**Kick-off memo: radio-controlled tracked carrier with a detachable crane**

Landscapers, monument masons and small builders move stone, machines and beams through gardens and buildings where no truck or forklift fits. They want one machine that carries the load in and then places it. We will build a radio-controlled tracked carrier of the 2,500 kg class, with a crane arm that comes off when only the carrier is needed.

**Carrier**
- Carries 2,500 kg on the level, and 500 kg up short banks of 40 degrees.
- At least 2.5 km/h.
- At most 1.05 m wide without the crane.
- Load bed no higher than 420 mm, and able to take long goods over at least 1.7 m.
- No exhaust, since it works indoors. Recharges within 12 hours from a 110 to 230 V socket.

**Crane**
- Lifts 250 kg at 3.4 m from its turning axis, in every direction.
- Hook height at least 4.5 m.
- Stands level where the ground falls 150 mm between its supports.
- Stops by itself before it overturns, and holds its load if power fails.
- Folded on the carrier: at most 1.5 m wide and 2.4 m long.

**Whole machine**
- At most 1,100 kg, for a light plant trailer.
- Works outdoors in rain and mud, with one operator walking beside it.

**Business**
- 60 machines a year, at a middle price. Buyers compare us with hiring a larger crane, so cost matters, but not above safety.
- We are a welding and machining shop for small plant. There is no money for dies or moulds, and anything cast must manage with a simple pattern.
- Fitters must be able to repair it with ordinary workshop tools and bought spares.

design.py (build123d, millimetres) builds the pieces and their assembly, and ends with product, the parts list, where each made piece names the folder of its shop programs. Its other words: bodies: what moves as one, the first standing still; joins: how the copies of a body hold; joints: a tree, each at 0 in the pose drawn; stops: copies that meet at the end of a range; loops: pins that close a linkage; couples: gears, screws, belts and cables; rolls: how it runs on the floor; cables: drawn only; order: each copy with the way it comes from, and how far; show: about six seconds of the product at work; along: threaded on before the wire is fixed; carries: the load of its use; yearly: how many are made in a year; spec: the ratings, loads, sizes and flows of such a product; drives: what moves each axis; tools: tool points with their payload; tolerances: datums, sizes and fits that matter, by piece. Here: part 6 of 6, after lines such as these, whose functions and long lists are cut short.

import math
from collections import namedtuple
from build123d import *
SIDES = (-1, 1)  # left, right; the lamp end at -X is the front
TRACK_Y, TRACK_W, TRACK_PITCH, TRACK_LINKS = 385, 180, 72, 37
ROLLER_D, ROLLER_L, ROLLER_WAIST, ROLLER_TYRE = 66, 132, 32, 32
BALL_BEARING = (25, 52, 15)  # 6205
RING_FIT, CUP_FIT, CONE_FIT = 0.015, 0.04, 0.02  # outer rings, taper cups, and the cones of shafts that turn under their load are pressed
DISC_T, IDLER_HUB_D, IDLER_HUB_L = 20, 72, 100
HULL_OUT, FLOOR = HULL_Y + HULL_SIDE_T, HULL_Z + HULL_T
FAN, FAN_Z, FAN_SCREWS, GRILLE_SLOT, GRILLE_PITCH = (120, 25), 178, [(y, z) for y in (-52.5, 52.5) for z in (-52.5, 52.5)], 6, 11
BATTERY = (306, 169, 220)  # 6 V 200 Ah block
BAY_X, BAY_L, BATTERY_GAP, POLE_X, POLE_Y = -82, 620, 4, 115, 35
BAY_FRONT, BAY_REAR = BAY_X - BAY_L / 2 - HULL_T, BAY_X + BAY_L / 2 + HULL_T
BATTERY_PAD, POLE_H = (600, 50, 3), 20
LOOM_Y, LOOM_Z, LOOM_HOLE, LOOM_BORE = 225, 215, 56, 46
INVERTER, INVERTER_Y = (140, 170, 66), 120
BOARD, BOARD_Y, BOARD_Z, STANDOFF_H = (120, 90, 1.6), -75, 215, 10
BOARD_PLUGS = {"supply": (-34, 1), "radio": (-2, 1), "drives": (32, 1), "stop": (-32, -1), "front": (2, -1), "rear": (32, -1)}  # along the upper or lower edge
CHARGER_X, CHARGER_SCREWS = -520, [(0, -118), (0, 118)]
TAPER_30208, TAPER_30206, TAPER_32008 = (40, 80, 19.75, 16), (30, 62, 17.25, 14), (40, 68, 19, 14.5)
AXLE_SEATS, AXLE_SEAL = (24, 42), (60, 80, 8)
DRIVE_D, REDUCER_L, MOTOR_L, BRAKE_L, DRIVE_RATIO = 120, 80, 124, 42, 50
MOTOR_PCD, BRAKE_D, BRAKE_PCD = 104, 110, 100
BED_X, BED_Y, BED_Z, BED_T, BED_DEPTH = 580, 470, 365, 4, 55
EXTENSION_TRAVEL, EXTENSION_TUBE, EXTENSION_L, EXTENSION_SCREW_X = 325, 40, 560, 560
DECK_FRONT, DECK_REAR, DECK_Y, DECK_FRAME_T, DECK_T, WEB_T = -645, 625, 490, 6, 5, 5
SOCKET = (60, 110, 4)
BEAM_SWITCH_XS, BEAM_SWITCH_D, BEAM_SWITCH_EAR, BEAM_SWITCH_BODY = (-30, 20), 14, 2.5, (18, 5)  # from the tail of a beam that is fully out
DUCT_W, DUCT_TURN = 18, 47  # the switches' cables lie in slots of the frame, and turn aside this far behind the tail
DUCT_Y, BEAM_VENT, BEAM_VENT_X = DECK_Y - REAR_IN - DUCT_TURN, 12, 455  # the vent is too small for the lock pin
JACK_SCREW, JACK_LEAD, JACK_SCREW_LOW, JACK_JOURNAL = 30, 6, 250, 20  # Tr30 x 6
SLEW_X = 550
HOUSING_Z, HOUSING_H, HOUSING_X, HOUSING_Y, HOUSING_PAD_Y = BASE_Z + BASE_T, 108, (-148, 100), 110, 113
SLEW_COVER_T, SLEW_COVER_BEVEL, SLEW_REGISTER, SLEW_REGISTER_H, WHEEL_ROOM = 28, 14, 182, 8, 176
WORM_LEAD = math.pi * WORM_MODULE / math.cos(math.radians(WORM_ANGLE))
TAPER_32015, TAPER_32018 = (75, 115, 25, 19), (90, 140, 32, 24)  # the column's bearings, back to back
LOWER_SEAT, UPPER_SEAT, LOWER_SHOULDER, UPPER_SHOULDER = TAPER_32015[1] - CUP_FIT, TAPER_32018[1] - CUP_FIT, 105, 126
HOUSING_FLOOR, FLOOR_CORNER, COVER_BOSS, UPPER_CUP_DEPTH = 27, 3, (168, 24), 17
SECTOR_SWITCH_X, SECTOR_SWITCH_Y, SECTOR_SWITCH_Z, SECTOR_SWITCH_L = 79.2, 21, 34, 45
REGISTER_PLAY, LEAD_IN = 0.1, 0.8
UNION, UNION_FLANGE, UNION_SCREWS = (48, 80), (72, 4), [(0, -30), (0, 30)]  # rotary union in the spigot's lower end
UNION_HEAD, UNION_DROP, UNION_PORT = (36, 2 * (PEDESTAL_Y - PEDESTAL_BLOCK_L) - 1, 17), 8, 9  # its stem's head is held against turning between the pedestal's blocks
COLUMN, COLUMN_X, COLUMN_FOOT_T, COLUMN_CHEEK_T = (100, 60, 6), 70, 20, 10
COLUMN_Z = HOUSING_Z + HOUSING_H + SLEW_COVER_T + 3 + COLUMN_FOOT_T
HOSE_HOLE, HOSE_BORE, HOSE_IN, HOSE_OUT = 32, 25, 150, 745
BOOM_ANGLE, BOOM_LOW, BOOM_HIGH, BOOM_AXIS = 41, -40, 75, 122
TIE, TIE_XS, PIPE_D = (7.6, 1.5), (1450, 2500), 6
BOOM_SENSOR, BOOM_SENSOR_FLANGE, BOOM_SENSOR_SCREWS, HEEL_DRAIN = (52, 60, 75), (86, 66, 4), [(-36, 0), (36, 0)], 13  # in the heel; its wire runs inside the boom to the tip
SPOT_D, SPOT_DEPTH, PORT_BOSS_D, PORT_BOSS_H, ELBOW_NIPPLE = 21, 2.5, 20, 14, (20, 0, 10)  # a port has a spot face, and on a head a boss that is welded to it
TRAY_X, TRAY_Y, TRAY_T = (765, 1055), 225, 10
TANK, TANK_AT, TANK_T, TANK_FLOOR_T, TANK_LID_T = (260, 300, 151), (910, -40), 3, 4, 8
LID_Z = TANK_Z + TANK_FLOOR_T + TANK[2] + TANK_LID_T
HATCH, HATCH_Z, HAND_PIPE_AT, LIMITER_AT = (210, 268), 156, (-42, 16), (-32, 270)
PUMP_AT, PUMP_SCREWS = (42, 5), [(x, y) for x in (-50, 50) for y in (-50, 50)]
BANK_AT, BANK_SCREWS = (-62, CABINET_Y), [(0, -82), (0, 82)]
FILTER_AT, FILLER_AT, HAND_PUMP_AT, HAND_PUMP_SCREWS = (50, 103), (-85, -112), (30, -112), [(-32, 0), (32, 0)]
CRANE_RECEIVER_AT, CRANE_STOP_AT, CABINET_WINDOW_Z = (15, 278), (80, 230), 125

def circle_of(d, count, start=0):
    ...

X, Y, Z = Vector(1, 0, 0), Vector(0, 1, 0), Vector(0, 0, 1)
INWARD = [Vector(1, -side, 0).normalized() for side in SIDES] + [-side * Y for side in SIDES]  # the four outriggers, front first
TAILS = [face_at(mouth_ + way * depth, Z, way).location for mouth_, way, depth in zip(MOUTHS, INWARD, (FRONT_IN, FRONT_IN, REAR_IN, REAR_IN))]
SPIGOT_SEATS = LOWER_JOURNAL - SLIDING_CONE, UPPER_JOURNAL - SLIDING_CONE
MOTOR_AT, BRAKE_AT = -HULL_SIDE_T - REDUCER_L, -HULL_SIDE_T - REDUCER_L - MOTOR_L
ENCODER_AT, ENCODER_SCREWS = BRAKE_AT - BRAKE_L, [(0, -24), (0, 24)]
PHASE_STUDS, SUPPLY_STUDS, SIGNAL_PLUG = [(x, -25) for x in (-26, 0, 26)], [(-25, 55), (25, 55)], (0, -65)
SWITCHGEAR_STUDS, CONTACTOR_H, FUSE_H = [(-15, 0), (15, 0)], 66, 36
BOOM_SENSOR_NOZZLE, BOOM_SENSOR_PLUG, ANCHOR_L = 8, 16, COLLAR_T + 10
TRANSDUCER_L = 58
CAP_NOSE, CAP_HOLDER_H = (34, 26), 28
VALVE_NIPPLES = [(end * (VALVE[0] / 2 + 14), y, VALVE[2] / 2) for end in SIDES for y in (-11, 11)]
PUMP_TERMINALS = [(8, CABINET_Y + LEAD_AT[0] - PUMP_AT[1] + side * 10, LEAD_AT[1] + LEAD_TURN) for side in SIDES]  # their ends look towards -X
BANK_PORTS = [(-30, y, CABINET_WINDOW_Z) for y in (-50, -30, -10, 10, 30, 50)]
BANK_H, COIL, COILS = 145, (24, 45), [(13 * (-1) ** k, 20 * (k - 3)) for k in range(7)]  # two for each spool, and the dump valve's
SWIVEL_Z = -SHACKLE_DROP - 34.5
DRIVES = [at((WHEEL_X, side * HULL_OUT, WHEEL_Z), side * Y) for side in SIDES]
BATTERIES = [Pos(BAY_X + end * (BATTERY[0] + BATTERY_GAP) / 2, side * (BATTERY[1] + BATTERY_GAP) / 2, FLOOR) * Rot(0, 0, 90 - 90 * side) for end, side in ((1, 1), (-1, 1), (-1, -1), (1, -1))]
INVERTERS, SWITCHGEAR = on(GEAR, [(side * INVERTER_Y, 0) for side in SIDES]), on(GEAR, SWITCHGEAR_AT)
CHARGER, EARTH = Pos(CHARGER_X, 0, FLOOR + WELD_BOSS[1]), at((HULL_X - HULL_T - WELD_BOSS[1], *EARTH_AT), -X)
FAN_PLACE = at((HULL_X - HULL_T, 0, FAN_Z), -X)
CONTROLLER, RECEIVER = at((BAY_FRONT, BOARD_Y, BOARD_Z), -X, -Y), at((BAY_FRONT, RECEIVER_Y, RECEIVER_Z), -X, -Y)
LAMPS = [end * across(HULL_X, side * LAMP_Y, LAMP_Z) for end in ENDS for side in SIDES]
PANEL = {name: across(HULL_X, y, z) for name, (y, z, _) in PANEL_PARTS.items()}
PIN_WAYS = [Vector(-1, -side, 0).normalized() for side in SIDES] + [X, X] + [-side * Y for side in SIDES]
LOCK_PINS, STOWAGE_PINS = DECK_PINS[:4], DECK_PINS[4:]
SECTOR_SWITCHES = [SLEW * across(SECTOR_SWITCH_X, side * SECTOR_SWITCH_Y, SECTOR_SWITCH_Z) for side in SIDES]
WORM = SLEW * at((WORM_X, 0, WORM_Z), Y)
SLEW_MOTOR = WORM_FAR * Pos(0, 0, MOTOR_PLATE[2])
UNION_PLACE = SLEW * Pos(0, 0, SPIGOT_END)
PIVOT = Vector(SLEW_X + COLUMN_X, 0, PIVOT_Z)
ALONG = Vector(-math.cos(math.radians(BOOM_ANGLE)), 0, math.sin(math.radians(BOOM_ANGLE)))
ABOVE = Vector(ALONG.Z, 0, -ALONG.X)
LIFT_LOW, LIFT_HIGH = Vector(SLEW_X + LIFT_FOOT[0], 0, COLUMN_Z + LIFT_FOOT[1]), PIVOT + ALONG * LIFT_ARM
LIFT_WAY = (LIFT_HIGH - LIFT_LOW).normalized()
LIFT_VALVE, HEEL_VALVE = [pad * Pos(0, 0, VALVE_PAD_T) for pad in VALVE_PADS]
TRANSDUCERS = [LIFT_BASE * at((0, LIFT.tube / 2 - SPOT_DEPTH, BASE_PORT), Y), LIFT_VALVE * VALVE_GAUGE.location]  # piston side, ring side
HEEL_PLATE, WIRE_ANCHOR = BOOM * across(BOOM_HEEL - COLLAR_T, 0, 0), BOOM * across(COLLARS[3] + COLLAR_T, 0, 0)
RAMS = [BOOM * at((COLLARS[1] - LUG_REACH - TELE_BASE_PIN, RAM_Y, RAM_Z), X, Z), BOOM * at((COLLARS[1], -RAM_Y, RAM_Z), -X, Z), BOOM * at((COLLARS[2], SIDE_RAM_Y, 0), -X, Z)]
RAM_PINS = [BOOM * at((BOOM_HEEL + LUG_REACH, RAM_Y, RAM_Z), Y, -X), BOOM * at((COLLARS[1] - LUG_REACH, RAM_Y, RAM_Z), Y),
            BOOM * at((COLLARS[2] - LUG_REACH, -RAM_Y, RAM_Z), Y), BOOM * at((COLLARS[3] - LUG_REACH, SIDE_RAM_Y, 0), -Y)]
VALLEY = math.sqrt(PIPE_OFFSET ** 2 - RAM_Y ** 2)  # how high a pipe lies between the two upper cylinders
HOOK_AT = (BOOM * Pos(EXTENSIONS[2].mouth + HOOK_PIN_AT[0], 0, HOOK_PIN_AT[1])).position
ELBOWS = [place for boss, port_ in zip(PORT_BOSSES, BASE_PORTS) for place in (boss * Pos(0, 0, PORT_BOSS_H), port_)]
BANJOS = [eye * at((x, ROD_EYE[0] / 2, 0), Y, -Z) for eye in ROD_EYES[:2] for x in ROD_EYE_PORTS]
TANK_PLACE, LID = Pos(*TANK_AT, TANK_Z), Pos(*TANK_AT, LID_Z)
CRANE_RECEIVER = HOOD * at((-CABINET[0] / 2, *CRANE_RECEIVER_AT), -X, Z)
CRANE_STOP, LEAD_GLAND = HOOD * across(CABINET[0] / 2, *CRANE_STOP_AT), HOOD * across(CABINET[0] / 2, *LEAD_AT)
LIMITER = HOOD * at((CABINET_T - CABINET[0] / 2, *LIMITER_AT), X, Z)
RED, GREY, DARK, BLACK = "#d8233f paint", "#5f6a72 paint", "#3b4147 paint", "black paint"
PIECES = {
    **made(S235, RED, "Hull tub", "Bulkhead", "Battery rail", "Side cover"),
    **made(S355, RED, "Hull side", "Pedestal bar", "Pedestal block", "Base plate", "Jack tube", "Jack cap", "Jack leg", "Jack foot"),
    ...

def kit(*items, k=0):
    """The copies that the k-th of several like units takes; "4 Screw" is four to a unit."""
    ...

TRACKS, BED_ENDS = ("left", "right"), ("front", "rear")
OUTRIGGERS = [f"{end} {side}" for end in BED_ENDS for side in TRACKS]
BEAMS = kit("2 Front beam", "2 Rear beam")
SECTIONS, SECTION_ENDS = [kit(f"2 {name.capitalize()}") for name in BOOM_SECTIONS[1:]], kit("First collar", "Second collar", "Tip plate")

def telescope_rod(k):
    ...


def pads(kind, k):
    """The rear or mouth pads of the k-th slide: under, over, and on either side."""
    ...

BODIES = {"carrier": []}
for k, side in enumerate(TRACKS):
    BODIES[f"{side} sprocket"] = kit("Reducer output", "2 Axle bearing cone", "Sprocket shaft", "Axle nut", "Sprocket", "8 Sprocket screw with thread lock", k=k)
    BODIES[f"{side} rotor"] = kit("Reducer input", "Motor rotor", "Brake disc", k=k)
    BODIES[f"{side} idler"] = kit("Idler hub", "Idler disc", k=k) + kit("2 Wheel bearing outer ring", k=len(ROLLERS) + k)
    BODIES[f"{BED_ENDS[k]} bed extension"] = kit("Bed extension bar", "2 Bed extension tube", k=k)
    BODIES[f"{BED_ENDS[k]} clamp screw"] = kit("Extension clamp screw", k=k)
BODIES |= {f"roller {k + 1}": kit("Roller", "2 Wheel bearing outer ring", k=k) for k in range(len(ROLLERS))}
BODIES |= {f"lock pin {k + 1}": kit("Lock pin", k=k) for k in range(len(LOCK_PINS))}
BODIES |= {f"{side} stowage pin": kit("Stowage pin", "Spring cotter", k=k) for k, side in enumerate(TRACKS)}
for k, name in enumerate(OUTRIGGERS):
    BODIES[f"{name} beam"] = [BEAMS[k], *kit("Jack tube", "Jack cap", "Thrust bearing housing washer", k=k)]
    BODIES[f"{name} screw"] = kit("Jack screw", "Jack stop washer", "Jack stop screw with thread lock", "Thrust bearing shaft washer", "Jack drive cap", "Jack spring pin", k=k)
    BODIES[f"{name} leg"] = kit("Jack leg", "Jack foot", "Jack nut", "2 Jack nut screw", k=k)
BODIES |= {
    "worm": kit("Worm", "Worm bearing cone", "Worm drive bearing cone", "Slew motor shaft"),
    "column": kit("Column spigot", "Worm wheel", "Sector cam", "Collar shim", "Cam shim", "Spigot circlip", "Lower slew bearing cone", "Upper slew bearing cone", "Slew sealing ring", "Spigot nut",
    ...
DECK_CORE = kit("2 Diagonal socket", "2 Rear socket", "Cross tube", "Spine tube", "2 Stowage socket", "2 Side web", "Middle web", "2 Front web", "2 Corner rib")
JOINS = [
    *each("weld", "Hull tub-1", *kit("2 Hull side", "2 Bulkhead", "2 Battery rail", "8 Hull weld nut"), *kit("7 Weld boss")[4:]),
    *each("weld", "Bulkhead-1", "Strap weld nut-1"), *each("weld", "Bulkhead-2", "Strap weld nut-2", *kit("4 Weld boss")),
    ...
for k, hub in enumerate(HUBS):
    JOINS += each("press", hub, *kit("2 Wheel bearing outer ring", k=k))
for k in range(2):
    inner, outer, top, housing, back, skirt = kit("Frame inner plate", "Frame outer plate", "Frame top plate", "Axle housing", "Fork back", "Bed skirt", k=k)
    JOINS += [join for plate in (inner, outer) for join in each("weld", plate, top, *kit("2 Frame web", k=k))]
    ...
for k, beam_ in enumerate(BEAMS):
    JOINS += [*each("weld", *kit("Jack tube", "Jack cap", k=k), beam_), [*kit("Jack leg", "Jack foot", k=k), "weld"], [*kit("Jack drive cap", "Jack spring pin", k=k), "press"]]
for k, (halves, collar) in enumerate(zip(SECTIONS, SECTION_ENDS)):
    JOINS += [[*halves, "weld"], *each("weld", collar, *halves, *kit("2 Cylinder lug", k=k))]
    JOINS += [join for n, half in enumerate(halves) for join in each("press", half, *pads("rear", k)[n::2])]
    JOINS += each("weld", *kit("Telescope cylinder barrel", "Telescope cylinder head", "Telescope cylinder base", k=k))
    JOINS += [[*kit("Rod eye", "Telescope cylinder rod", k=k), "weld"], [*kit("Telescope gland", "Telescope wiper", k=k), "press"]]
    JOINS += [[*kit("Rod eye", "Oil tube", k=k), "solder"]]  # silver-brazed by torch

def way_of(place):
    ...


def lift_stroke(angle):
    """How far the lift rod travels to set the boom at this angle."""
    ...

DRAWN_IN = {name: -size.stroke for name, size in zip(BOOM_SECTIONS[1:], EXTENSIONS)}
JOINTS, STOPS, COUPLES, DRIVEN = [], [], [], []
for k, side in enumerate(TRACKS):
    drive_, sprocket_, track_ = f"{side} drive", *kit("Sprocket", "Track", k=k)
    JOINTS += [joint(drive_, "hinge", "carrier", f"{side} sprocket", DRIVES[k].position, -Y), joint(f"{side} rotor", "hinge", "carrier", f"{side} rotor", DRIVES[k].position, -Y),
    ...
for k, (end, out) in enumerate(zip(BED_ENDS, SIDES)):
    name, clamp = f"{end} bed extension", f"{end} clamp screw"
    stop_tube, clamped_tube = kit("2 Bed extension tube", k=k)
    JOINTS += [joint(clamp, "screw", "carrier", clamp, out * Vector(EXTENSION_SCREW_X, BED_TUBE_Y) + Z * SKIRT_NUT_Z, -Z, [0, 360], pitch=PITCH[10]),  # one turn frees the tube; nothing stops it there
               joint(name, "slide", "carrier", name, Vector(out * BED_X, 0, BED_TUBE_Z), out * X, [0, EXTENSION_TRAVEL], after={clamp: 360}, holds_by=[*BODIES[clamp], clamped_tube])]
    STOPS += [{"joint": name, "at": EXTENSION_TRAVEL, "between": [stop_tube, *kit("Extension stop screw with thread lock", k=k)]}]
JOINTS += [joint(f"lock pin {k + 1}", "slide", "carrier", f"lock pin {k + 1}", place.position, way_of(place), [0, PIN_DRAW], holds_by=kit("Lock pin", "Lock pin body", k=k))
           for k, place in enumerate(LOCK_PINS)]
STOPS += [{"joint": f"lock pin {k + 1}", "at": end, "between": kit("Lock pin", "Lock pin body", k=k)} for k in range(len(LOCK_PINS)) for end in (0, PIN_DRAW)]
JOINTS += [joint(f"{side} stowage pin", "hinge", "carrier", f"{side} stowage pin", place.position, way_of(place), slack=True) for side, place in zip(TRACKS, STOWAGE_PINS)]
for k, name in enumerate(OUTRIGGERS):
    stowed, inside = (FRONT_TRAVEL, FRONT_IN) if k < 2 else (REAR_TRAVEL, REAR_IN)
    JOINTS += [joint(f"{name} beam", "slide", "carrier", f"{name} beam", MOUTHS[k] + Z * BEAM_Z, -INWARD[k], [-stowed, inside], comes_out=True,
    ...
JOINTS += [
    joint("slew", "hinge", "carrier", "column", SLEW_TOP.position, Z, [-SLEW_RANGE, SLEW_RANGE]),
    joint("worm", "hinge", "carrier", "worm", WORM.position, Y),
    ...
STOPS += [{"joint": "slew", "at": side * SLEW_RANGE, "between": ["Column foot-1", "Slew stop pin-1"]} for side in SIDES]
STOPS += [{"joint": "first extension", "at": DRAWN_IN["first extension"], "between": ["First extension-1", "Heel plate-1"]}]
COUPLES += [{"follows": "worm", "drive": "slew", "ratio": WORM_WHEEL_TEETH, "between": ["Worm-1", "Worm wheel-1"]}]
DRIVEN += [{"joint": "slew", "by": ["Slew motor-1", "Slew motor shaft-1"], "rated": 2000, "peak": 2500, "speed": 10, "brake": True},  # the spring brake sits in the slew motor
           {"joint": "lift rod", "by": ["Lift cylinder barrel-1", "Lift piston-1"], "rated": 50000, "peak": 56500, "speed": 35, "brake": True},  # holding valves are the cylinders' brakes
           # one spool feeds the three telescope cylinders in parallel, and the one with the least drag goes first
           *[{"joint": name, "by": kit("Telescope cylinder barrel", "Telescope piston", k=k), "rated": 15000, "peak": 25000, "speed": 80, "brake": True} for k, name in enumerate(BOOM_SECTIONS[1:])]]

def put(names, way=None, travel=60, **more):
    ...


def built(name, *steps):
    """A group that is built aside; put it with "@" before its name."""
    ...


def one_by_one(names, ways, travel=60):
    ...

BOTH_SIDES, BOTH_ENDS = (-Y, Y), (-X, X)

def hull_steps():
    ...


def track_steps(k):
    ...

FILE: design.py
def deck_steps():
    return [
        put(kit("4 Battery"), Z, 300), built("strap", put("Battery strap-1"), put("Battery pad-1", -Z)), put("@strap", Z), put(kit("2 Strap screw with thread lock"), Z),
        *[built(f"{end} extension", put(kit("Bed extension bar", k=k)), put(kit("2 Bed extension tube", k=k), -BOTH_ENDS[k])) for k, end in enumerate(BED_ENDS)],
        built("bed", put("Bed plate-1"), put(kit("2 Bed tube", "4 Bed rib", "6 Bed weld nut"), -Z), put(kit("2 Bed skirt"), -Z), put(kit("4 Skirt weld nut"), -Z),
              *one_by_one([f"@{end} extension" for end in BED_ENDS], BOTH_ENDS, EXTENSION_L + 10), put(kit("2 Extension stop screw with thread lock", "2 Extension clamp screw"), -Z)),
        put("@bed", Z, 150), put(kit("2 Skirt shim"), Y, 640), *[put(kit("4 Skirt bolt", k=k), way) for k, way in enumerate(BOTH_ENDS)],
        *[built(f"{name} socket", put(DECK_CORE[k]), put(kit("Beam stop", k=k), INWARD[k]), put(kit("Lock pin boss", k=k), PIN_WAYS[k])) for k, name in enumerate(OUTRIGGERS)],
        built("deck", put("Deck top-1"), *[put(name, -Z, 130) for name in [f"@{name} socket" for name in OUTRIGGERS] + DECK_CORE[4:]], put("Deck frame-1", -Z),
              put(kit("Pedestal bar", "2 Pedestal block", "2 Unit arm"), Z), put("Unit tray-1", Z), put(kit("8 Outrigger switch", "8 Cable clip"), -Z), put(kit("16 Outrigger switch screw with thread lock"), -Z)),
        put("@deck", Z), *[put(kit("3 Deck bolt", k=k), path=[Z * 30, out * 80]) for k, out in enumerate(BOTH_SIDES)],
    ]


def outrigger_steps(k):
    name, one = OUTRIGGERS[k], lambda *items: kit(*items, k=k)
    return [
        built(f"{name} spindle", put(one("Jack screw")), put(one("Jack nut"), -Z, 250), put(one("Jack stop washer"), -Z), put(one("Jack stop screw with thread lock"), -Z),
              put(one("Thrust bearing shaft washer", "Thrust bearing housing washer"), Z)),
        built(f"{name} leg", put(one("Jack leg")), put(one("Jack foot"), -Z), put(f"@{name} spindle", Z, 260), *one_by_one(one("2 Jack nut screw"), (-INWARD[k], INWARD[k]))),
        built(f"{name} outrigger", put(one("Jack tube")), put(one("Jack cap"), Z), put(BEAMS[k], INWARD[k]), put(f"@{name} leg", -Z, 560), put(one("Jack drive cap"), Z),
              put(one("Jack spring pin"), -INWARD[k])),
        put(f"@{name} outrigger", -INWARD[k], 300),
    ]


def slew_steps():
    return [
        built("slew cover", put("Slew cover-1"), put("Slew stop pin-1", -Z), put(kit("Upper slew bearing cup", "Upper slew bearing cone"), Z), put("Slew seal-1", Z), put("Grease nipple-2", X)),
        built("column", put("Column foot-1"), put("Column spigot-1", -Z), put("Column tube-1", Z), *one_by_one(kit("2 Column cheek"), BOTH_SIDES), put("Pin keeper-1", -Y), put("Column head-1", Z),
              *one_by_one(kit("2 Pivot bush"), BOTH_SIDES), *one_by_one(kit("2 Hose grommet"), BOTH_ENDS, 20),
              *[put(name, -Z, 170) for name in ("Collar shim-1", "@slew cover", "Worm wheel-1", "Sector cam-1", "Cam shim-1", "Spigot circlip-1")]),
        built("slew unit", put("Slew housing-1"), put(kit("Lower slew bearing cup", "Lower slew bearing cone"), -Z), put("@column", Z, 180), put("Slew sealing ring-1", -Z), put("Spigot nut-1", -Z),
              put("Worm-1", Y, 230, lead=WORM_LEAD, at=WORM.position), put(kit("Worm bearing cup", "Worm bearing cone"), -Y), put(kit("Worm drive bearing cup", "Worm drive bearing cone"), Y),
              put("Slew motor plate-1", Y), put(kit("4 Motor plate screw"), Y), put("Worm bearing shim-1", -Y), put("Worm cap-1", -Y), put(kit("4 Worm cap screw", "Grease nipple"), -Y),
              put(kit("Slew motor", "Slew motor shaft", "Slew motor valve"), Y, 80), put(kit("2 Slew motor screw"), Y, 190),
              put(kit("Rotary union body", "Rotary union stem"), -Z, 100), put(kit("2 Union screw with thread lock"), -Z), put(kit("2 Sector switch with thread lock"), X),
              put(kit("2 Sector switch lock nut"), X)),
        put("Base plate-1", Z), put(kit("4 Base bolt"), Z), put(kit("2 Eye bolt"), Z), put("@slew unit", Z), put(kit("4 Slew housing screw"), Z, 160),
    ]


def rod_steps(kind, k, out):
    """The gland with its seals goes on over the rod's free end, then the piston."""
    one = lambda *items: kit(*[f"{kind} {item}" for item in items], k=k)
    gland_ = built(f"{kind} gland {k + 1}", put(one("gland")), put(one("wiper", "rod seal"), out), put(one("gland O-ring"), -out))
    inner_seal = [put(kit("Oil tube O-ring", k=k), out)] if kind == "Telescope" else []
    piston_ = built(f"{kind} piston {k + 1}", put(one("piston")), put(one("piston seal"), -out), put(one("guide ring"), -out), *inner_seal)
    return [gland_, piston_], [put(f"@{kind} gland {k + 1}", -out, 200), put(f"@{kind} piston {k + 1}", -out)]


def lift_steps():
    sealed, on_rod = rod_steps("Lift", 0, LIFT_WAY)
    return [
        *[built(f"boom side {k + 1}", put(kit("Boom side", k=k)), put(kit("Pivot boss", "Lift rod boss", k=k), inward)) for k, inward in enumerate(BOTH_SIDES)],
        built("main boom", put("@boom side 1"), put(kit("2 Boom flange"), -Y), put("@boom side 2", -Y), put("Heel plate-1", -ALONG), put("Boom collar-1", ALONG), put(kit("2 Heel lug"), ALONG),
              put(["Valve pad-1", "Pin keeper-2", "Pin keeper-3"], -Y), put("Holding valve-2", -Y), put(kit("2 Valve screw with thread lock", "2 Boom grease nipple", k=1), -Y), put(kit("2 Boom grease nipple"), Y),
              put("Port plug-3", ABOVE), put("Boom sensor-1", -ALONG, 100), put(kit("2 Boom sensor screw with thread lock"), -ALONG)),
        put("@main boom", Z, 250), put("Pivot pin-1", -Y, 120), put("Pivot circlip-1", Y),
        *sealed, built("lift rod", put("Lift cylinder rod-1"), put("Lift eye-2", LIFT_WAY), *one_by_one(kit("2 Lift eye bush", k=1), BOTH_SIDES), *on_rod),
        built("lift cylinder", put("Lift cylinder barrel-1"), put("Lift cylinder head-1", LIFT_WAY), put("Port boss-4", -Y), put("Lift cylinder base-1", -LIFT_WAY), put("Lift eye-1", -LIFT_WAY), put("Valve bracket-1", -Y),
              *one_by_one(kit("2 Lift eye bush"), BOTH_SIDES), put("@lift rod", LIFT_WAY, 200), put("Holding valve-1", -Y), put(kit("2 Valve screw with thread lock"), -Y),
              *one_by_one(kit("2 Hose elbow", k=3), map(way_of, ELBOWS[-2:])), *one_by_one(kit("2 Pressure transducer"), map(way_of, TRANSDUCERS))),
        put("@lift cylinder", -X, 150), put(["Lift foot pin-1", "Lift rod pin-1"], -Y, 120), put(kit("2 Lift circlip"), Y),
    ]


def telescope_steps(k):
    one, out, number = lambda *items: kit(*items, k=k), -way_of(RAMS[k]), k + 1
    sealed, on_rod = rod_steps("Telescope", k, out)
    extras = [[], [put("Lifting eye-1", -ABOVE)], one_by_one(kit("2 Hook cheek"), (Y, -Y))][k]
    extras += one_by_one(kit("2 Boom grease nipple", k=k + 2), (Y, -Y)) if k < 2 else []
    section = [built(f"section {number}", put(SECTIONS[k][0]), put(SECTIONS[k][1], ABOVE, 120), put(SECTION_ENDS[k], ALONG), *extras, put(one("2 Cylinder lug"), -ALONG),
                     *one_by_one(pads("rear", k), (-ABOVE, ABOVE, Y, -Y))),
               put(f"@section {number}", ALONG, 420), *[put(name, ALONG, 90) for name in pads("mouth", k) + one("4 Pad sleeve", "4 Pad screw with thread lock")]]
    rod = [*sealed, built(f"rod {number}", put(one("Rod eye")), put(one("Oil tube"), -out), put(one("Telescope cylinder rod"), -out, 960), *on_rod, put(telescope_rod(k)[-2:], ABOVE))]
    barrel_ = [put(one("Telescope cylinder barrel")), put(one("Telescope cylinder head"), out), put(one("Port boss"), ABOVE), put(one("Telescope cylinder base"), -out)]
    pinned = lambda n: [put(f"Cylinder pin-{n + 1}", way_of(RAM_PINS[n])), put(f"Pin circlip-{n + 1}", -way_of(RAM_PINS[n]), 8)]
    if k == 0:
        return [*section, *rod, built("cylinder 1", *barrel_, put("Base eye-1", -out), put("Cylinder steady-1", out), put("@rod 1", out, 130), put(one("2 Hose elbow"), ABOVE)),
                put("@cylinder 1", ABOVE, 80), *pinned(0), *pinned(1)]
    barrel_ += [put("Steady pin-1", -out)] if k == 1 else []
    return [*rod, built(f"barrel {number}", *barrel_), put(f"@barrel {number}", Y, 100), put(f"@rod {number}", out, 130), put(one("2 Hose elbow"), ABOVE), *section, *pinned(number),
            put(f"Pipe tie-{k}", in_place="tied")]

def power_unit_steps():
    return [
        put("Wire anchor-1", ALONG), put(kit("Shackle", "Hook swivel", "Hook", "Hook latch"), -Z), put("Hook pin-1", -Y, 80), put("Pin circlip-5", Y),
        built("tank", put("Tank floor-1"), *one_by_one(kit("2 Tank wall"), (Z, Z)), put("Tank lid-1", Z)),
        put("@tank", Z), put(kit("4 Tank bolt with thread lock"), Z), put(kit("Pump unit", "Valve bank", "Return filter", "Filler cap"), Z, 160), put(kit("6 Pump screw"), Z, 280),
        put(kit("Hand pump", "Hand pump cylinder", "Hand pump lever"), Z, 130), put(kit("2 Hand pump screw"), Z),
        *[built(f"hatch frame {k + 1}", put(kit("Hatch frame", k=k)), put(kit("4 Hatch weld nut", k=k), -out)) for k, out in enumerate(BOTH_SIDES)],
        built("cabinet side", put("Cabinet side-1"), put("Handset shelf-1", -Y)),
        built("cabinet", put("@hatch frame 1"), put("Cabinet front-1", Y), put("Cabinet back-1", Y), put("@hatch frame 2", Y),
              put("Crane receiver-1", -X), put(kit("2 Crane receiver screw", "2 Limiter screw"), -X), put(kit("2 Crane receiver nut"), X), put("Load limiter-1", X), put(kit("2 Limiter nut"), X),
              put(["Emergency stop button-2", "Lead gland-1"], X), put(["Stop button nut-2", "Lead gland nut-1"], -X), put("@cabinet side", -Y), put(kit("4 Hatch screw with thread lock"), -Y)),
        put("@cabinet", Z, 300), put(kit("4 Cabinet screw with thread lock"), Z), put("Cabinet hatch-1", Y), put(kit("4 Hatch screw with thread lock", k=1), Y),
        put(kit("Handset body", "Handset console", "Handset stop button"), Z), put("Crane plug-1", X),
    ]


ORDER = [*hull_steps(), *track_steps(0), *track_steps(1), *deck_steps(), *[step for k in range(4) for step in outrigger_steps(k)],
         *[put(kit("Lock pin body", "Lock pin", k=k), way_of(place), 40) for k, place in enumerate(LOCK_PINS)],
         *[put(kit("Stowage pin", k=k), way_of(place), 80) for k, place in enumerate(STOWAGE_PINS)], put(kit("2 Spring cotter"), Z, 14),
         *slew_steps(), *lift_steps(), *[step for k in range(3) for step in telescope_steps(k)], *power_unit_steps()]



HEEL_HOSE_LOOPS, HEEL_CABLE_LOOP = ((870, -35, 1555), (850, 10, 1555)), (870, -15, 1545)  # the loops behind the column keep slack with the boom at its lowest


def run(d, finish, body, *corners):
    """A cable along straight stretches, with bends of a little over three diameters' radius."""
    corners = [Vector(corner) for corner in corners]
    ways = [(b - a).normalized() for a, b in zip(corners, corners[1:])]
    through = [[body, corners[0], ways[0]]]
    for corner, come, go in zip(corners[1:], ways, ways[1:]):
        reach = 3.2 * d * math.tan(math.radians(come.get_angle(go)) / 2)
        through += [[body, corner - come * reach, come], [body, corner + go * reach, go]]
    return {"d": d, "finish": finish, "through": [*through, [body, corners[-1], ways[-1]]]}


def wire(d, finish, *corners):
    return run(d, finish, "carrier", *corners)


def hose(*stretches, d=10):
    """Runs and free points (body, place, direction) in a row."""
    points = [point for part in stretches for point in (part["through"] if isinstance(part, dict) else [[part[0], Vector(part[1]), Vector(part[2]).normalized()]])]
    return {"d": d, "finish": SHEATH, "through": points}


def spot(place, *point):
    return (place * Pos(*point)).position


def level(point, **to):
    """The point, moved along the axes to the coordinates given."""
    return Vector(to.get("x", point.X), to.get("y", point.Y), to.get("z", point.Z))


def hull_cables():
    plus, minus, phase, earth = "red rubber", SHEATH, "orange rubber", "green rubber"
    poles = [[spot(battery, end * POLE_X, POLE_Y, BATTERY[2] + POLE_H - 6) for end in SIDES] for battery in BATTERIES]
    low, high = [[spot(unit, *stud, INVERTER[2] + 12) for unit in INVERTERS] for stud in SUPPLY_STUDS]  # the inverters' minus and plus
    signal = [spot(unit, *SIGNAL_PLUG, INVERTER[2] + 12) for unit in INVERTERS]
    contactor, fuse, crane_fuse = [[spot(unit, *stud, h + 12) for stud in SWITCHGEAR_STUDS] for unit, h in zip(SWITCHGEAR, (CONTACTOR_H, FUSE_H, FUSE_H))]
    back = lambda name, depth, dy=0, dz=0: spot(PANEL[name], dy, dz, -depth)
    plug = lambda name, dy=0: spot(CONTROLLER, BOARD_PLUGS[name][0] - dy, BOARD_PLUGS[name][1] * BOARD[1] / 2, STANDOFF_H + BOARD[2] + 4)
    link = lambda a, b: wire(11, minus, a + (b - a).normalized() * 9, b - (b - a).normalized() * 9)
    bridge = lambda d, finish, a, x, b: wire(d, finish, a, level(a, x=x), level(b, x=x), b)
    down_to = lambda end, z, d=5: [level(end, x=end.X - 3.4 * d, z=z), level(end, x=end.X - 3.4 * d), end]  # behind a part of the rear panel
    arch = lambda d, finish, a, x, z, b: wire(d, finish, a, level(a, x=x), level(a, x=x, z=z), *down_to(b, z, d))  # from the power panel over the motors
    in_hole = lambda side, slot: Vector(0, side * LOOM_Y, LOOM_Z) + Vector(0, *circle_of(30, 6)[slot])

    def loom(name, dy, z, side, slot, *rest):
        """From a plug of the board through both bulkheads, beside the batteries."""
        start, hole, x = plug(name, dy), in_hole(side, slot), BAY_FRONT - 55
        return wire(5, SHEATH, start, level(start, z=z), level(start, x=x, z=z), level(hole, x=x, z=z), level(hole, x=x), level(hole, x=346 + 7 * slot), *rest)

    def to_panel(name, dy, z, side, slot, over, end):
        return loom(name, dy, z, side, slot, level(in_hole(side, slot), x=346 + 7 * slot, z=over), *down_to(end, over))

    stud, (battery_side, load_side) = poles[0][1] + X * 9, [back("isolator", 42, dy) for dy in (-6, 6)]
    cables = [
        link(poles[0][0], poles[1][1]), link(poles[1][0], poles[2][1]), link(poles[2][0], poles[3][1]), bridge(11, plus, stud, 382, fuse[1]),
        arch(11, plus, fuse[0], 405, 278, battery_side), arch(11, plus, contactor[1], 365, 314, load_side),
        bridge(11, plus, contactor[0], 365, high[0]), bridge(11, plus, contactor[0], 377, high[1]),
        bridge(11, minus, poles[3][0] + X * 9, 366, low[0]), bridge(11, minus, low[0], 394, low[1]),
        bridge(11, plus, high[0], 377, crane_fuse[0]), arch(11, plus, crane_fuse[1], 418, 262, back("crane", 42, 8)), arch(11, minus, low[0], 420, 318, back("crane", 42, -8)),
    ]
    for side, unit, drive_, port_ in zip(SIDES, INVERTERS, DRIVES, signal):
        for k, stud_ in enumerate(PHASE_STUDS):
            a, b = spot(unit, *stud_, INVERTER[2] + 12), spot(drive_, -84, 0, MOTOR_AT - MOTOR_L / 2 + side * 26 * (k - 1))
            cables.append(wire(9, phase, a, a + X * 20, b - X * 20, b))
        for dy, z, end in ((-10, 100, spot(drive_, -BRAKE_D / 2, 0, BRAKE_AT - 20)), (-20, 108, spot(drive_, -18, 0, ENCODER_AT - 8))):
            a = port_ + Y * side * dy
            cables.append(wire(5, SHEATH, a, a + X * 18, level(a, x=368, z=z), level(end, x=394, z=z), level(end, x=412), end))
    coil, lamps = spot(SWITCHGEAR[0], 0, 15, CONTACTOR_H), [spot(lamp, 0, 0, -10) for lamp in LAMPS]
    radio, charger, fan = spot(RECEIVER, 0, 38, 18), spot(CHARGER, 0, 0, 70), spot(FAN_PLACE, 0, -FAN[0] / 2, FAN[1] / 2)
    relay = spot(RECEIVER, 0, -38, 18)
    fused, inlet, lug = back("control fuse", 30, 5), back("inlet", 40, 4), spot(EARTH, 0, 0, 1) - Z * 6
    from_charger = lambda d, finish, y, hole, x, z, *rest: wire(d, finish, charger + Y * y, level(charger, y=y, z=hole.Z), level(hole, x=CHARGER_X), level(hole, x=x), level(hole, x=x, z=z), *rest)
    cables += [
        bridge(5, plus, load_side - Z * 7, 551, back("control fuse", 30, -5)), bridge(6, plus, battery_side - Z * 7, 549, back("charger fuse", 30, 5)),
        to_panel("supply", 0, 282, 1, 3, 266, fused), loom("supply", 5, 276, -1, 0, level(in_hole(-1, 0), x=346, z=280), level(low[0], x=346, z=280), level(low[0], x=346), low[0]),
        wire(5, plus, *reversed(down_to(fused - Z * 6, 250)), *down_to(back("auxiliary", 40, 4), 250)), arch(5, minus, low[0], 386, 286, back("auxiliary", 40, -4)),
        loom("drives", 0, 288, -1, 1, level(signal[0], x=353, y=-217), level(signal[0], x=353, y=-140), signal[0] - Y * 20),
        bridge(5, SHEATH, signal[0] + Y * 3, 346, signal[1] - Y * 3),
        wire(4, SHEATH, signal[1] + Y * 20, level(signal[1], x=345, y=140), Vector(345, 190, 150), Vector(400, 190, 226), level(fan, x=500, z=258), level(fan, z=258), fan),
        loom("stop", -4, 140, -1, 2, level(in_hole(-1, 2), x=360, z=296), level(coil, x=360, z=296), level(coil, x=360), coil),
        to_panel("stop", 4, 134, -1, 3, 290, back("stop", 47)), to_panel("rear", -5, 128, -1, 4, 250, lamps[2]),
        wire(5, SHEATH, *reversed(down_to(back("stop", 47, -6), 244)), *down_to(back("crane", 42, 0, -8), 244)), arch(5, SHEATH, signal[0] + Y * 12, 376, 302, back("crane", 42, 0, 8)),
        wire(5, SHEATH, plug("stop", 9), level(plug("stop", 9), z=150), level(relay, z=150), relay),
        to_panel("rear", 0, 122, 1, 4, 250, lamps[3]), to_panel("rear", 5, 116, 1, 5, 258, back("alarm", 30)),
        *[wire(5, SHEATH, start, level(start, z=z), level(start, x=-448, z=z), level(lamp, x=-448, z=z), level(lamp, x=-560), lamp)
          for start, z, lamp in ((plug("front", 3), 108, lamps[0]), (plug("front", -3), 102, lamps[1]))],
        wire(5, SHEATH, plug("radio"), level(plug("radio"), z=292), level(radio, y=90, z=292), level(radio, y=90)),
        wire(5, SHEATH, level(radio, y=135), level(radio, y=135, z=292), level(in_hole(1, 0), x=-470, z=292), level(in_hole(1, 0), x=-470), level(in_hole(1, 0), x=440),
             level(in_hole(1, 0), x=440, z=292), *down_to(back("aerial", 30), 292)),
        from_charger(7, SHEATH, 80, in_hole(1, 1), 420, 298, *down_to(inlet, 298, 7)), bridge(3, earth, back("inlet", 40, -5), 559, lug),
        from_charger(6, plus, 50, Vector(0, LOOM_Y, LOOM_Z), 400, 270, *down_to(back("charger fuse", 30, -5), 270, 6)),
        from_charger(6, minus, -50, Vector(0, -LOOM_Y, LOOM_Z), 408, 270, level(low[0], x=408, z=270), level(low[0], x=356), low[0]),
        wire(2, SHEATH, spot(PANEL["cap"], -21, 0, CAP_HOLDER_H + 7), spot(PANEL["cap"], -45, -10, CAP_HOLDER_H + 7), spot(PANEL["crane"], -10, -50, 6), spot(PANEL["crane"], 0, -28, 6)),  # lanyard
    ]
    return cables


def union_port(k):
    """Where a hose enters the stem's head, in steps from its middle."""
    return spot(UNION_PLACE, UNION_HEAD[0], k * UNION_PORT, -UNION_DROP - UNION_HEAD[2] / 2)


def up_the_spigot(body_x, body_y, x, y):
    """From the union's top to the column's foot."""
    return [("column", spot(UNION_PLACE, body_x, body_y, UNION[1]), Z), ("column", (SLEW_X + x, y, COLUMN_Z), Z)]


def crane_cables():
    gland_, terminals = spot(LEAD_GLAND, 0, 0, 20), [spot(LID * Pos(*PUMP_AT), *end) for end in PUMP_TERMINALS]
    lead, inside, limiter = gland_ - X * 29, spot(CRANE_RECEIVER, 0, 0, 0), spot(LIMITER, 0, 0, 36)
    coils = [spot(LID * Pos(*BANK_AT), x + COIL[0] / 2, y, BANK_H + 30) for x, y in COILS]
    stop, relay = spot(CRANE_STOP, 0, 0, -47), spot(LID, PUMP_AT[0], PUMP_AT[1], 250)
    duct, drop = TANK_AT[0] - 22, TRAY_X[0] - 40
    socket_ = lambda y, z: limiter + Vector(0, y, z)
    cables = [
        hose(("carrier", lead, X), ("carrier", gland_, X), ("carrier", (1115, 25, 795), (0, -0.4, -1)), ("carrier", (1115, -60, 685), (0, -0.7, -0.7)), ("carrier", (1105, -160, 595), (-0.1, -0.8, -0.6)),
             ("carrier", (1060, -310, 490), (-0.3, -0.5, -0.8)), ("carrier", (1005, -340, 330), (-0.5, 0.2, -0.8)), ("carrier", (880, -260, 215), (-0.8, 0.5, -0.3)),
             ("carrier", spot(PANEL["crane"], 0, 0, 60), -X), d=22),
        *[wire(11, finish, lead + Y * side * 5.5, level(end, x=duct + 9, z=lead.Z), level(end, x=duct + 9), end) for finish, side, end in zip(("red rubber", SHEATH), SIDES, terminals)],
        *[wire(4, SHEATH, coil, level(coil, x=duct), level(socket_(9 * k - 27, -25), x=duct), socket_(9 * k - 27, -25)) for k, coil in enumerate(coils)],
        wire(4, SHEATH, lead + Z * 8, lead + Vector(-20, 0, 8), level(stop - X * 20, z=lead.Z + 8), stop - X * 20, stop),
        wire(4, SHEATH, lead - Z * 7, lead + Vector(-20, 0, -7), level(stop - X * 50, z=lead.Z - 7), level(stop - X * 50, z=limiter.Z + 5), socket_(-27, 5) + X * 40, socket_(-27, 5)),
        wire(4, SHEATH, inside, level(inside, x=limiter.X + 25), level(socket_(18, 0), z=inside.Z) + X * 25, level(socket_(18, 0), z=inside.Z)),
        wire(4, SHEATH, level(socket_(0, 20), y=relay.Y), level(relay, z=limiter.Z + 20), relay),
    ]

    def out_of_window(y, end_y, z, x=drop):
        """From under the limiter, and down in front of the tank."""
        start, sill = level(spot(LIMITER, -45, 0, 7), y=y), LID_Z + CABINET_WINDOW_Z + 14
        return [start, level(start, z=sill), Vector(x, y, sill), Vector(x, end_y, z)]

    for y, switch in zip((-40, -20), SECTOR_SWITCHES):
        end = spot(switch, 0, 0, SECTOR_SWITCH_L)
        cables.append(wire(4, SHEATH, *out_of_window(y, end.Y, end.Z), end))
    for k, (tail, side, y) in enumerate(zip(TAILS, 2 * SIDES, (-50, -10, -55, -5))):
        (first, second), r, z = BEAM_SWITCH_XS, BEAM_SWITCH_BODY[0] / 2, BED_Z + DECK_FRAME_T / 2
        lane = side * (DUCT_Y + (-2 if k < 2 else 2))
        turn = level(spot(tail, DUCT_TURN, 0, z), **({} if k < 2 else {"y": lane}))
        to_duct = [spot(tail, DUCT_TURN, side * SOCKET[0] * 1.5, z), Vector(0, lane, z)] if k < 2 else []
        cables += [wire(3, SHEATH, spot(tail, first + r, 0, z), spot(tail, second - r, 0, z)),
                   wire(3, SHEATH, spot(tail, second + r, 0, z), turn, *to_duct, *reversed(out_of_window(y, lane, z, drop - 10)))]
    ring = union_port(0)
    cables.append(wire(4, SHEATH, *out_of_window(-15, 0, ring.Z + 20, drop - 20), ring + X * 60, ring))
    piston_side, ring_side = [spot(place, 0, 0, TRANSDUCER_L - 6) for place in TRANSDUCERS]
    rear, exit_z = PIVOT.X + COLUMN[0] / 2, COLUMN_Z + HOSE_OUT + 8
    cables += [
        hose(*up_the_spigot(0, 14, 0, 14), ("column", (SLEW_X, 14, COLUMN_Z + 120), Z), ("column", (SLEW_X + 5, 50, COLUMN_Z + 190), Y),
             ("column", (SLEW_X + 15, piston_side.Y, COLUMN_Z + 130), -Z), ("lift barrel", piston_side + X * 6, -X), d=4),
        hose(*up_the_spigot(-14, 0, -14, 0), ("column", (SLEW_X - 14, 0, COLUMN_Z + 60), Z), ("column", (SLEW_X - 14, -45, COLUMN_Z + 110), -Y),
             ("column", (SLEW_X, -85, COLUMN_Z + 150), Z), ("lift barrel", ring_side - Z * 6, Z), d=4),
        hose(*up_the_spigot(0, 0, 0, 0), run(4, SHEATH, "column", (SLEW_X, 0, COLUMN_Z + 20), (SLEW_X, 0, COLUMN_Z + HOSE_IN + 10), (PIVOT.X - 5, 0, COLUMN_Z + HOSE_IN + 10), (PIVOT.X - 5, 0, exit_z), (rear + 5, 0, exit_z)),
             ("column", HEEL_CABLE_LOOP, Z), ("boom", spot(HEEL_PLATE, 0, 0, -BOOM_SENSOR_PLUG), ALONG), d=4),
        {"d": 1, "finish": "stainless steel", "through": [["boom", spot(HEEL_PLATE, 0, 0, BOOM_SENSOR[2] + BOOM_SENSOR_NOZZLE), ALONG], ["third extension", spot(WIRE_ANCHOR, 0, 0, -ANCHOR_L), ALONG]]},
    ]
    return cables


def hoses():
    ports = [spot(LID * Pos(*BANK_AT), *port_) for port_ in BANK_PORTS]
    drop, bore = TRAY_X[0] - 20, 6
    nipples = lambda valve, end: [spot(valve, *nipple) for nipple in VALVE_NIPPLES if nipple[0] * end > 0]
    column_rear = PIVOT.X + COLUMN[0] / 2
    lines = []
    for start, end in zip(ports, map(union_port, (-3, -1, 1, 3))):
        lines.append(wire(10, SHEATH, start, level(start, x=drop), level(start, x=drop, z=end.Z), level(end, x=drop - 90), end))
    for side, end in zip(SIDES, nipples(LIFT_VALVE, 1)):
        x, y = SLEW_X - bore, side * bore
        lines.append(hose(*up_the_spigot(-UNION_PORT, side * UNION_PORT, -bore, y), ("column", (x, y, COLUMN_Z + 70), Z), ("column", (565 - y, -62 + y, 850), (0.7, -0.4, 0.7)),
                          ("column", (612, -62 + y, 950), Z), ("column", (612, -62 + y, 1090), Z),
                          ("column", (550, -62 + y, 1160), -X), ("lift barrel", end + LIFT_WAY * 110, -LIFT_WAY), ("lift barrel", end, -LIFT_WAY)))
    for side, end, loop in zip(SIDES, nipples(HEEL_VALVE, -1), HEEL_HOSE_LOOPS):
        x, y = SLEW_X + bore, side * bore
        in_column = run(10, SHEATH, "column", (x, y, COLUMN_Z + 20), (x, y, COLUMN_Z + HOSE_IN + 4), (PIVOT.X + 5, y, COLUMN_Z + HOSE_IN + 4), (PIVOT.X + 5, y, COLUMN_Z + HOSE_OUT), (column_rear + 5, y, COLUMN_Z + HOSE_OUT))
        lines.append(hose(*up_the_spigot(UNION_PORT, side * UNION_PORT, bore, y), in_column, ("column", loop, Z), ("boom", end, ALONG)))
    for dy, start in zip((-11, 11), ports[4:]):
        end = spot(SLEW_MOTOR, 22, -68, 48 + dy)
        lines.append(wire(10, SHEATH, start, level(start, x=drop - dy), level(end, x=drop - dy), end))
    return lines


def oil_pipes():
    """Steel pipes: in the power unit, from the holding valves to the cylinders, and from each cylinder to the next."""
    pipe = lambda body, *corners, d=PIPE_D: run(d, {"lift barrel": RED, "carrier": "zinc steel"}.get(body, BLACK), body, *corners)
    ring, full = [[spot(elbow, *ELBOW_NIPPLE) for elbow in ELBOWS[k::2]] for k in (0, 1)]  # each barrel's ports, the lift cylinder's last
    eye_full, eye_ring = [[spot(banjo, *ELBOW_NIPPLE) for banjo in BANJOS[k::2]] for k in (0, 1)]
    valve_end = lambda valve, end: [spot(valve, *nipple) for nipple in VALVE_NIPPLES if nipple[0] * end > 0]
    low, front = valve_end(LIFT_VALVE, -1), valve_end(HEEL_VALVE, 1)
    bank, (x, z), beside = BANK_AT[0] + 30, HAND_PIPE_AT, level(full[3], y=low[1].Y)
    pipes = [pipe("carrier", spot(LID, PUMP_AT[0] - 42, PUMP_AT[1], 30), spot(LID, bank, PUMP_AT[1], 30), d=10),  # pressure
             pipe("carrier", spot(LID, bank, FILTER_AT[1], 40), spot(LID, FILTER_AT[0] - 28, FILTER_AT[1], 40), d=10),  # return
             pipe("carrier", spot(LID, HAND_PUMP_AT[0] - 24, HAND_PUMP_AT[1] + 12, z), spot(LID, x, HAND_PUMP_AT[1] + 12, z), spot(LID, x, BANK_AT[1] - 74, z)),
             pipe("lift barrel", low[1], low[1] - LIFT_WAY * 11, beside + LIFT_WAY * 31, beside, full[3]),
             pipe("lift barrel", low[0], low[0] - LIFT_WAY * 22, low[0] - LIFT_WAY * 22 - Y * 42, low[0] + LIFT_WAY * 180 - Y * 42, ring[3] - LIFT_WAY * 120, ring[3])]
    for start, end, ahead, out in zip(front, (eye_full[0], eye_ring[0]), (42, 22), (38, 24)):
        turn = start + ALONG * ahead
        pipes.append(pipe("boom", start, turn, level(turn + ABOVE * (end - turn).dot(ABOVE), y=end.Y - out), end - Y * out, end))
    valley = lambda point, rise: level(point, y=0) + ABOVE * (rise - (point - RAMS[0].position).dot(ABOVE))
    for (a, b), way, rise, arch in ((ring[:2], ALONG, VALLEY + 9, 50), (full[:2], -ALONG, VALLEY, 20)):
        there, back = [[end, end + to * arch, valley(end + to * (arch + 50), VALLEY + 14), valley(end + to * (arch + 100), rise)] for end, to in ((a, way), (b, -way))]
        pipes.append(pipe("first extension", *there, *reversed(back)))
    inner, outer = level(eye_ring[1], y=ring[2].Y - 8), level(eye_full[1], y=ring[2].Y + 8)
    down = lambda point, to: point - ABOVE * ((point - ring[2]).dot(ABOVE) - to)
    pipes.append(pipe("second extension", eye_ring[1], inner, down(inner, 42), down(inner, 42) - ALONG * 50, ring[2] - ALONG * 65, ring[2]))
    pipes.append(pipe("second extension", eye_full[1], outer, down(outer, 50), full[2] + ALONG * 600, full[2]))
    return pipes


SHEATH = "black rubber"

# Load chart, on the four jacks with the beams drawn out: 250 kg at any reach within SECTOR of the front; further round, 165 kg with the boom drawn in and 35 kg at full reach.
# The load limiter works the hook's load out from the pressures on both sides of the lift piston and from the boom's angle and length, and cuts at 108 percent of the chart:
# at 270 kg at most, however near the load hangs. The rear chart holds unless both sector switches see the cam. A cut, or a sensor's fault, stops every move that adds
# to the moment, and the slew out of the sector. The limiter also stops the boom at the ends of its range, before the piston meets gland or base.
# Two switches in series watch each outrigger. One closes when the jack's load presses the beam's tail down on it, the other when no beam lies over it, behind the tail.
HOOK_LOAD, OIL_BAR = 250, 200


def fits(*features):
    return {"general": "ISO 2768-mK", "features": [{"at": point, "d": d, "size": size} for point, d, size in features]}


def bearing_seats(length):
    return fits(*[((0, 0, end * (length - BALL_BEARING[2]) / 2), BALL_BEARING[1] - RING_FIT, "JS6") for end in SIDES])


TOLERANCES = {
    "Roller": bearing_seats(ROLLER_L),
    "Idler hub": bearing_seats(IDLER_HUB_L),
    "Roller axle": fits(((0, 0, 0), BALL_BEARING[0], "h6")),
    "Idler axle": fits(((0, 0, TRACK_Y - HULL_OUT), BALL_BEARING[0], "h6")),
    "Sprocket shaft": fits(((0, 0, AXLE_SEATS[0]), TAPER_30208[0] + CONE_FIT, "js6")),
    "Axle housing": fits(*[((0, 0, z), TAPER_30208[1] - CUP_FIT, "H7") for z in (AXLE_SEATS[0] - 8, AXLE_SEATS[1] + 8)]),
    "Column spigot": fits(((0, 0, TAPER_32015[3] / 2), SPIGOT_SEATS[0], "js6"), ((0, 0, HOUSING_H), SPIGOT_SEATS[1], "js6")),
    "Slew housing": fits(((0, 0, HOUSING_H - SLEW_REGISTER_H / 2), SLEW_REGISTER, "H7"), ((0, 0, TAPER_32015[3] / 2), LOWER_SEAT, "H7")),
    "Slew cover": fits(((0, 0, -SLEW_REGISTER_H / 2), SLEW_REGISTER - REGISTER_PLAY, "h7"), ((0, 0, -UPPER_CUP_DEPTH / 2), UPPER_SEAT, "H7")),
}

product = {
    "name": "Tracked carrier 2500 with crane deck",
    "yearly": 60,
    "pieces": PIECES,
    "bodies": BODIES,
    "joins": JOINS,
    "joints": JOINTS,
    "stops": STOPS,
    "loops": [{"between": ["lift rod", "boom"], "at": LIFT_HIGH, "axis": Y}],
    "couples": COUPLES,
    "rolls": {"along": -X, "wheels": [[f"{side} drive", *kit("Sprocket", k=k)] for k, side in enumerate(TRACKS)], "driven_by": "left drive"},
    "drives": DRIVEN,
    "tools": [{"on": "Hook-1", "at": HOOK_AT + Z * (SWIVEL_Z - 90), "payload_kg": HOOK_LOAD}],
    "carries": [{"on": ["Hook-1"], "newtons": round(HOOK_LOAD * 9.81)}],
    # Traction rail, 24 V 250 A: four batteries in series, main fuse, isolator, contactor, then both inverters and the crane's fuse and socket, in 35 mm2.
    # Each inverter (350 A peak, for seconds) feeds its motor by three 25 mm2 phases, and its brake (1 A) and encoder with the winding sensor by a cable each; the right one runs the fan.
    # Control rail, 24 V 15 A from the isolator by the control fuse: controller board, auxiliary socket. The board gives 5 V to its own logic, and switches the contactor's
    # coil (0.6 A), the four lamps (0.5 A) and the alarm. CAN joins the board, the radio receiver and both inverters.
    # One stop loop feeds the contactor's coil: the carrier's button, by two pilot pins of the crane's lead the cabinet's button, then the radio receiver's stop relay.
    # Any of them takes the power from tracks, pump and valves; the spring brakes close and the holding valves lock the lift cylinder and the telescope's oil, though partly drawn-out sections may still shift. Without the deck, the socket cap is taken from its holder and bridges the pins.
    # Mains, 230 V 3 A: fused inlet to the charger, with an earth wire to a boss of its own on the hull. The charger's 25 A go by their fuse to the isolator's battery side.
    # Crane rail, 24 V 120 A by the crane's lead: pump motor, load limiter and crane receiver. The limiter takes the receiver's commands, and drives the pump's relay,
    # the six spool coils and the dump valve; the receiver's stop relay breaks their supply. It reads the two sector switches and the four pairs of outrigger switches.
    # Four ways of the union's slip ring take 24 V and CAN to the two pressure transducers and the boom sensor. By CAN over the other two pilot pins it holds the tracks while a load hangs on the hook, and leaves them only the way back when its tilt sensor reaches the limit.
    # The lift and telescope hoses pass the slew through the union's four oil ways, and end on each side of it.
    "cables": [*hull_cables(), *crane_cables(), *hoses(), *oil_pipes()],
    "order": ORDER,
    "show": [
        {"light": True, "seconds": 0.5},
        {"move": {"slew": 70, "lift rod": lift_stroke(0), "shackle": BOOM_ANGLE, "first extension": DRAWN_IN["first extension"]}, "seconds": 1.5},
        {"move": {"lift rod": lift_stroke(60), "shackle": BOOM_ANGLE - 60, **DRAWN_IN}, "seconds": 1.2},
        {"move": {"slew": 0, "lift rod": lift_stroke(0), "shackle": BOOM_ANGLE}, "seconds": 1.3},
        {"move": {f"{name} jack": 120 * 360 / JACK_LEAD for name in OUTRIGGERS}, "seconds": 1},
        {"move": {f"{side} drive": 360 for side in TRACKS}, "seconds": 1.5, "steady": True},
    ],
    "tolerances": TOLERANCES,
    "spec": {"grams": 940000,  # the carrier's 500 kg and an estimate for the crane deck
             "volts": 24, "watts": 3400, "use": "outdoor",
             "loads": [{"in": barrel_, "bar": OIL_BAR} for barrel_ in kit("Lift cylinder barrel", "3 Telescope cylinder barrel")]},
}
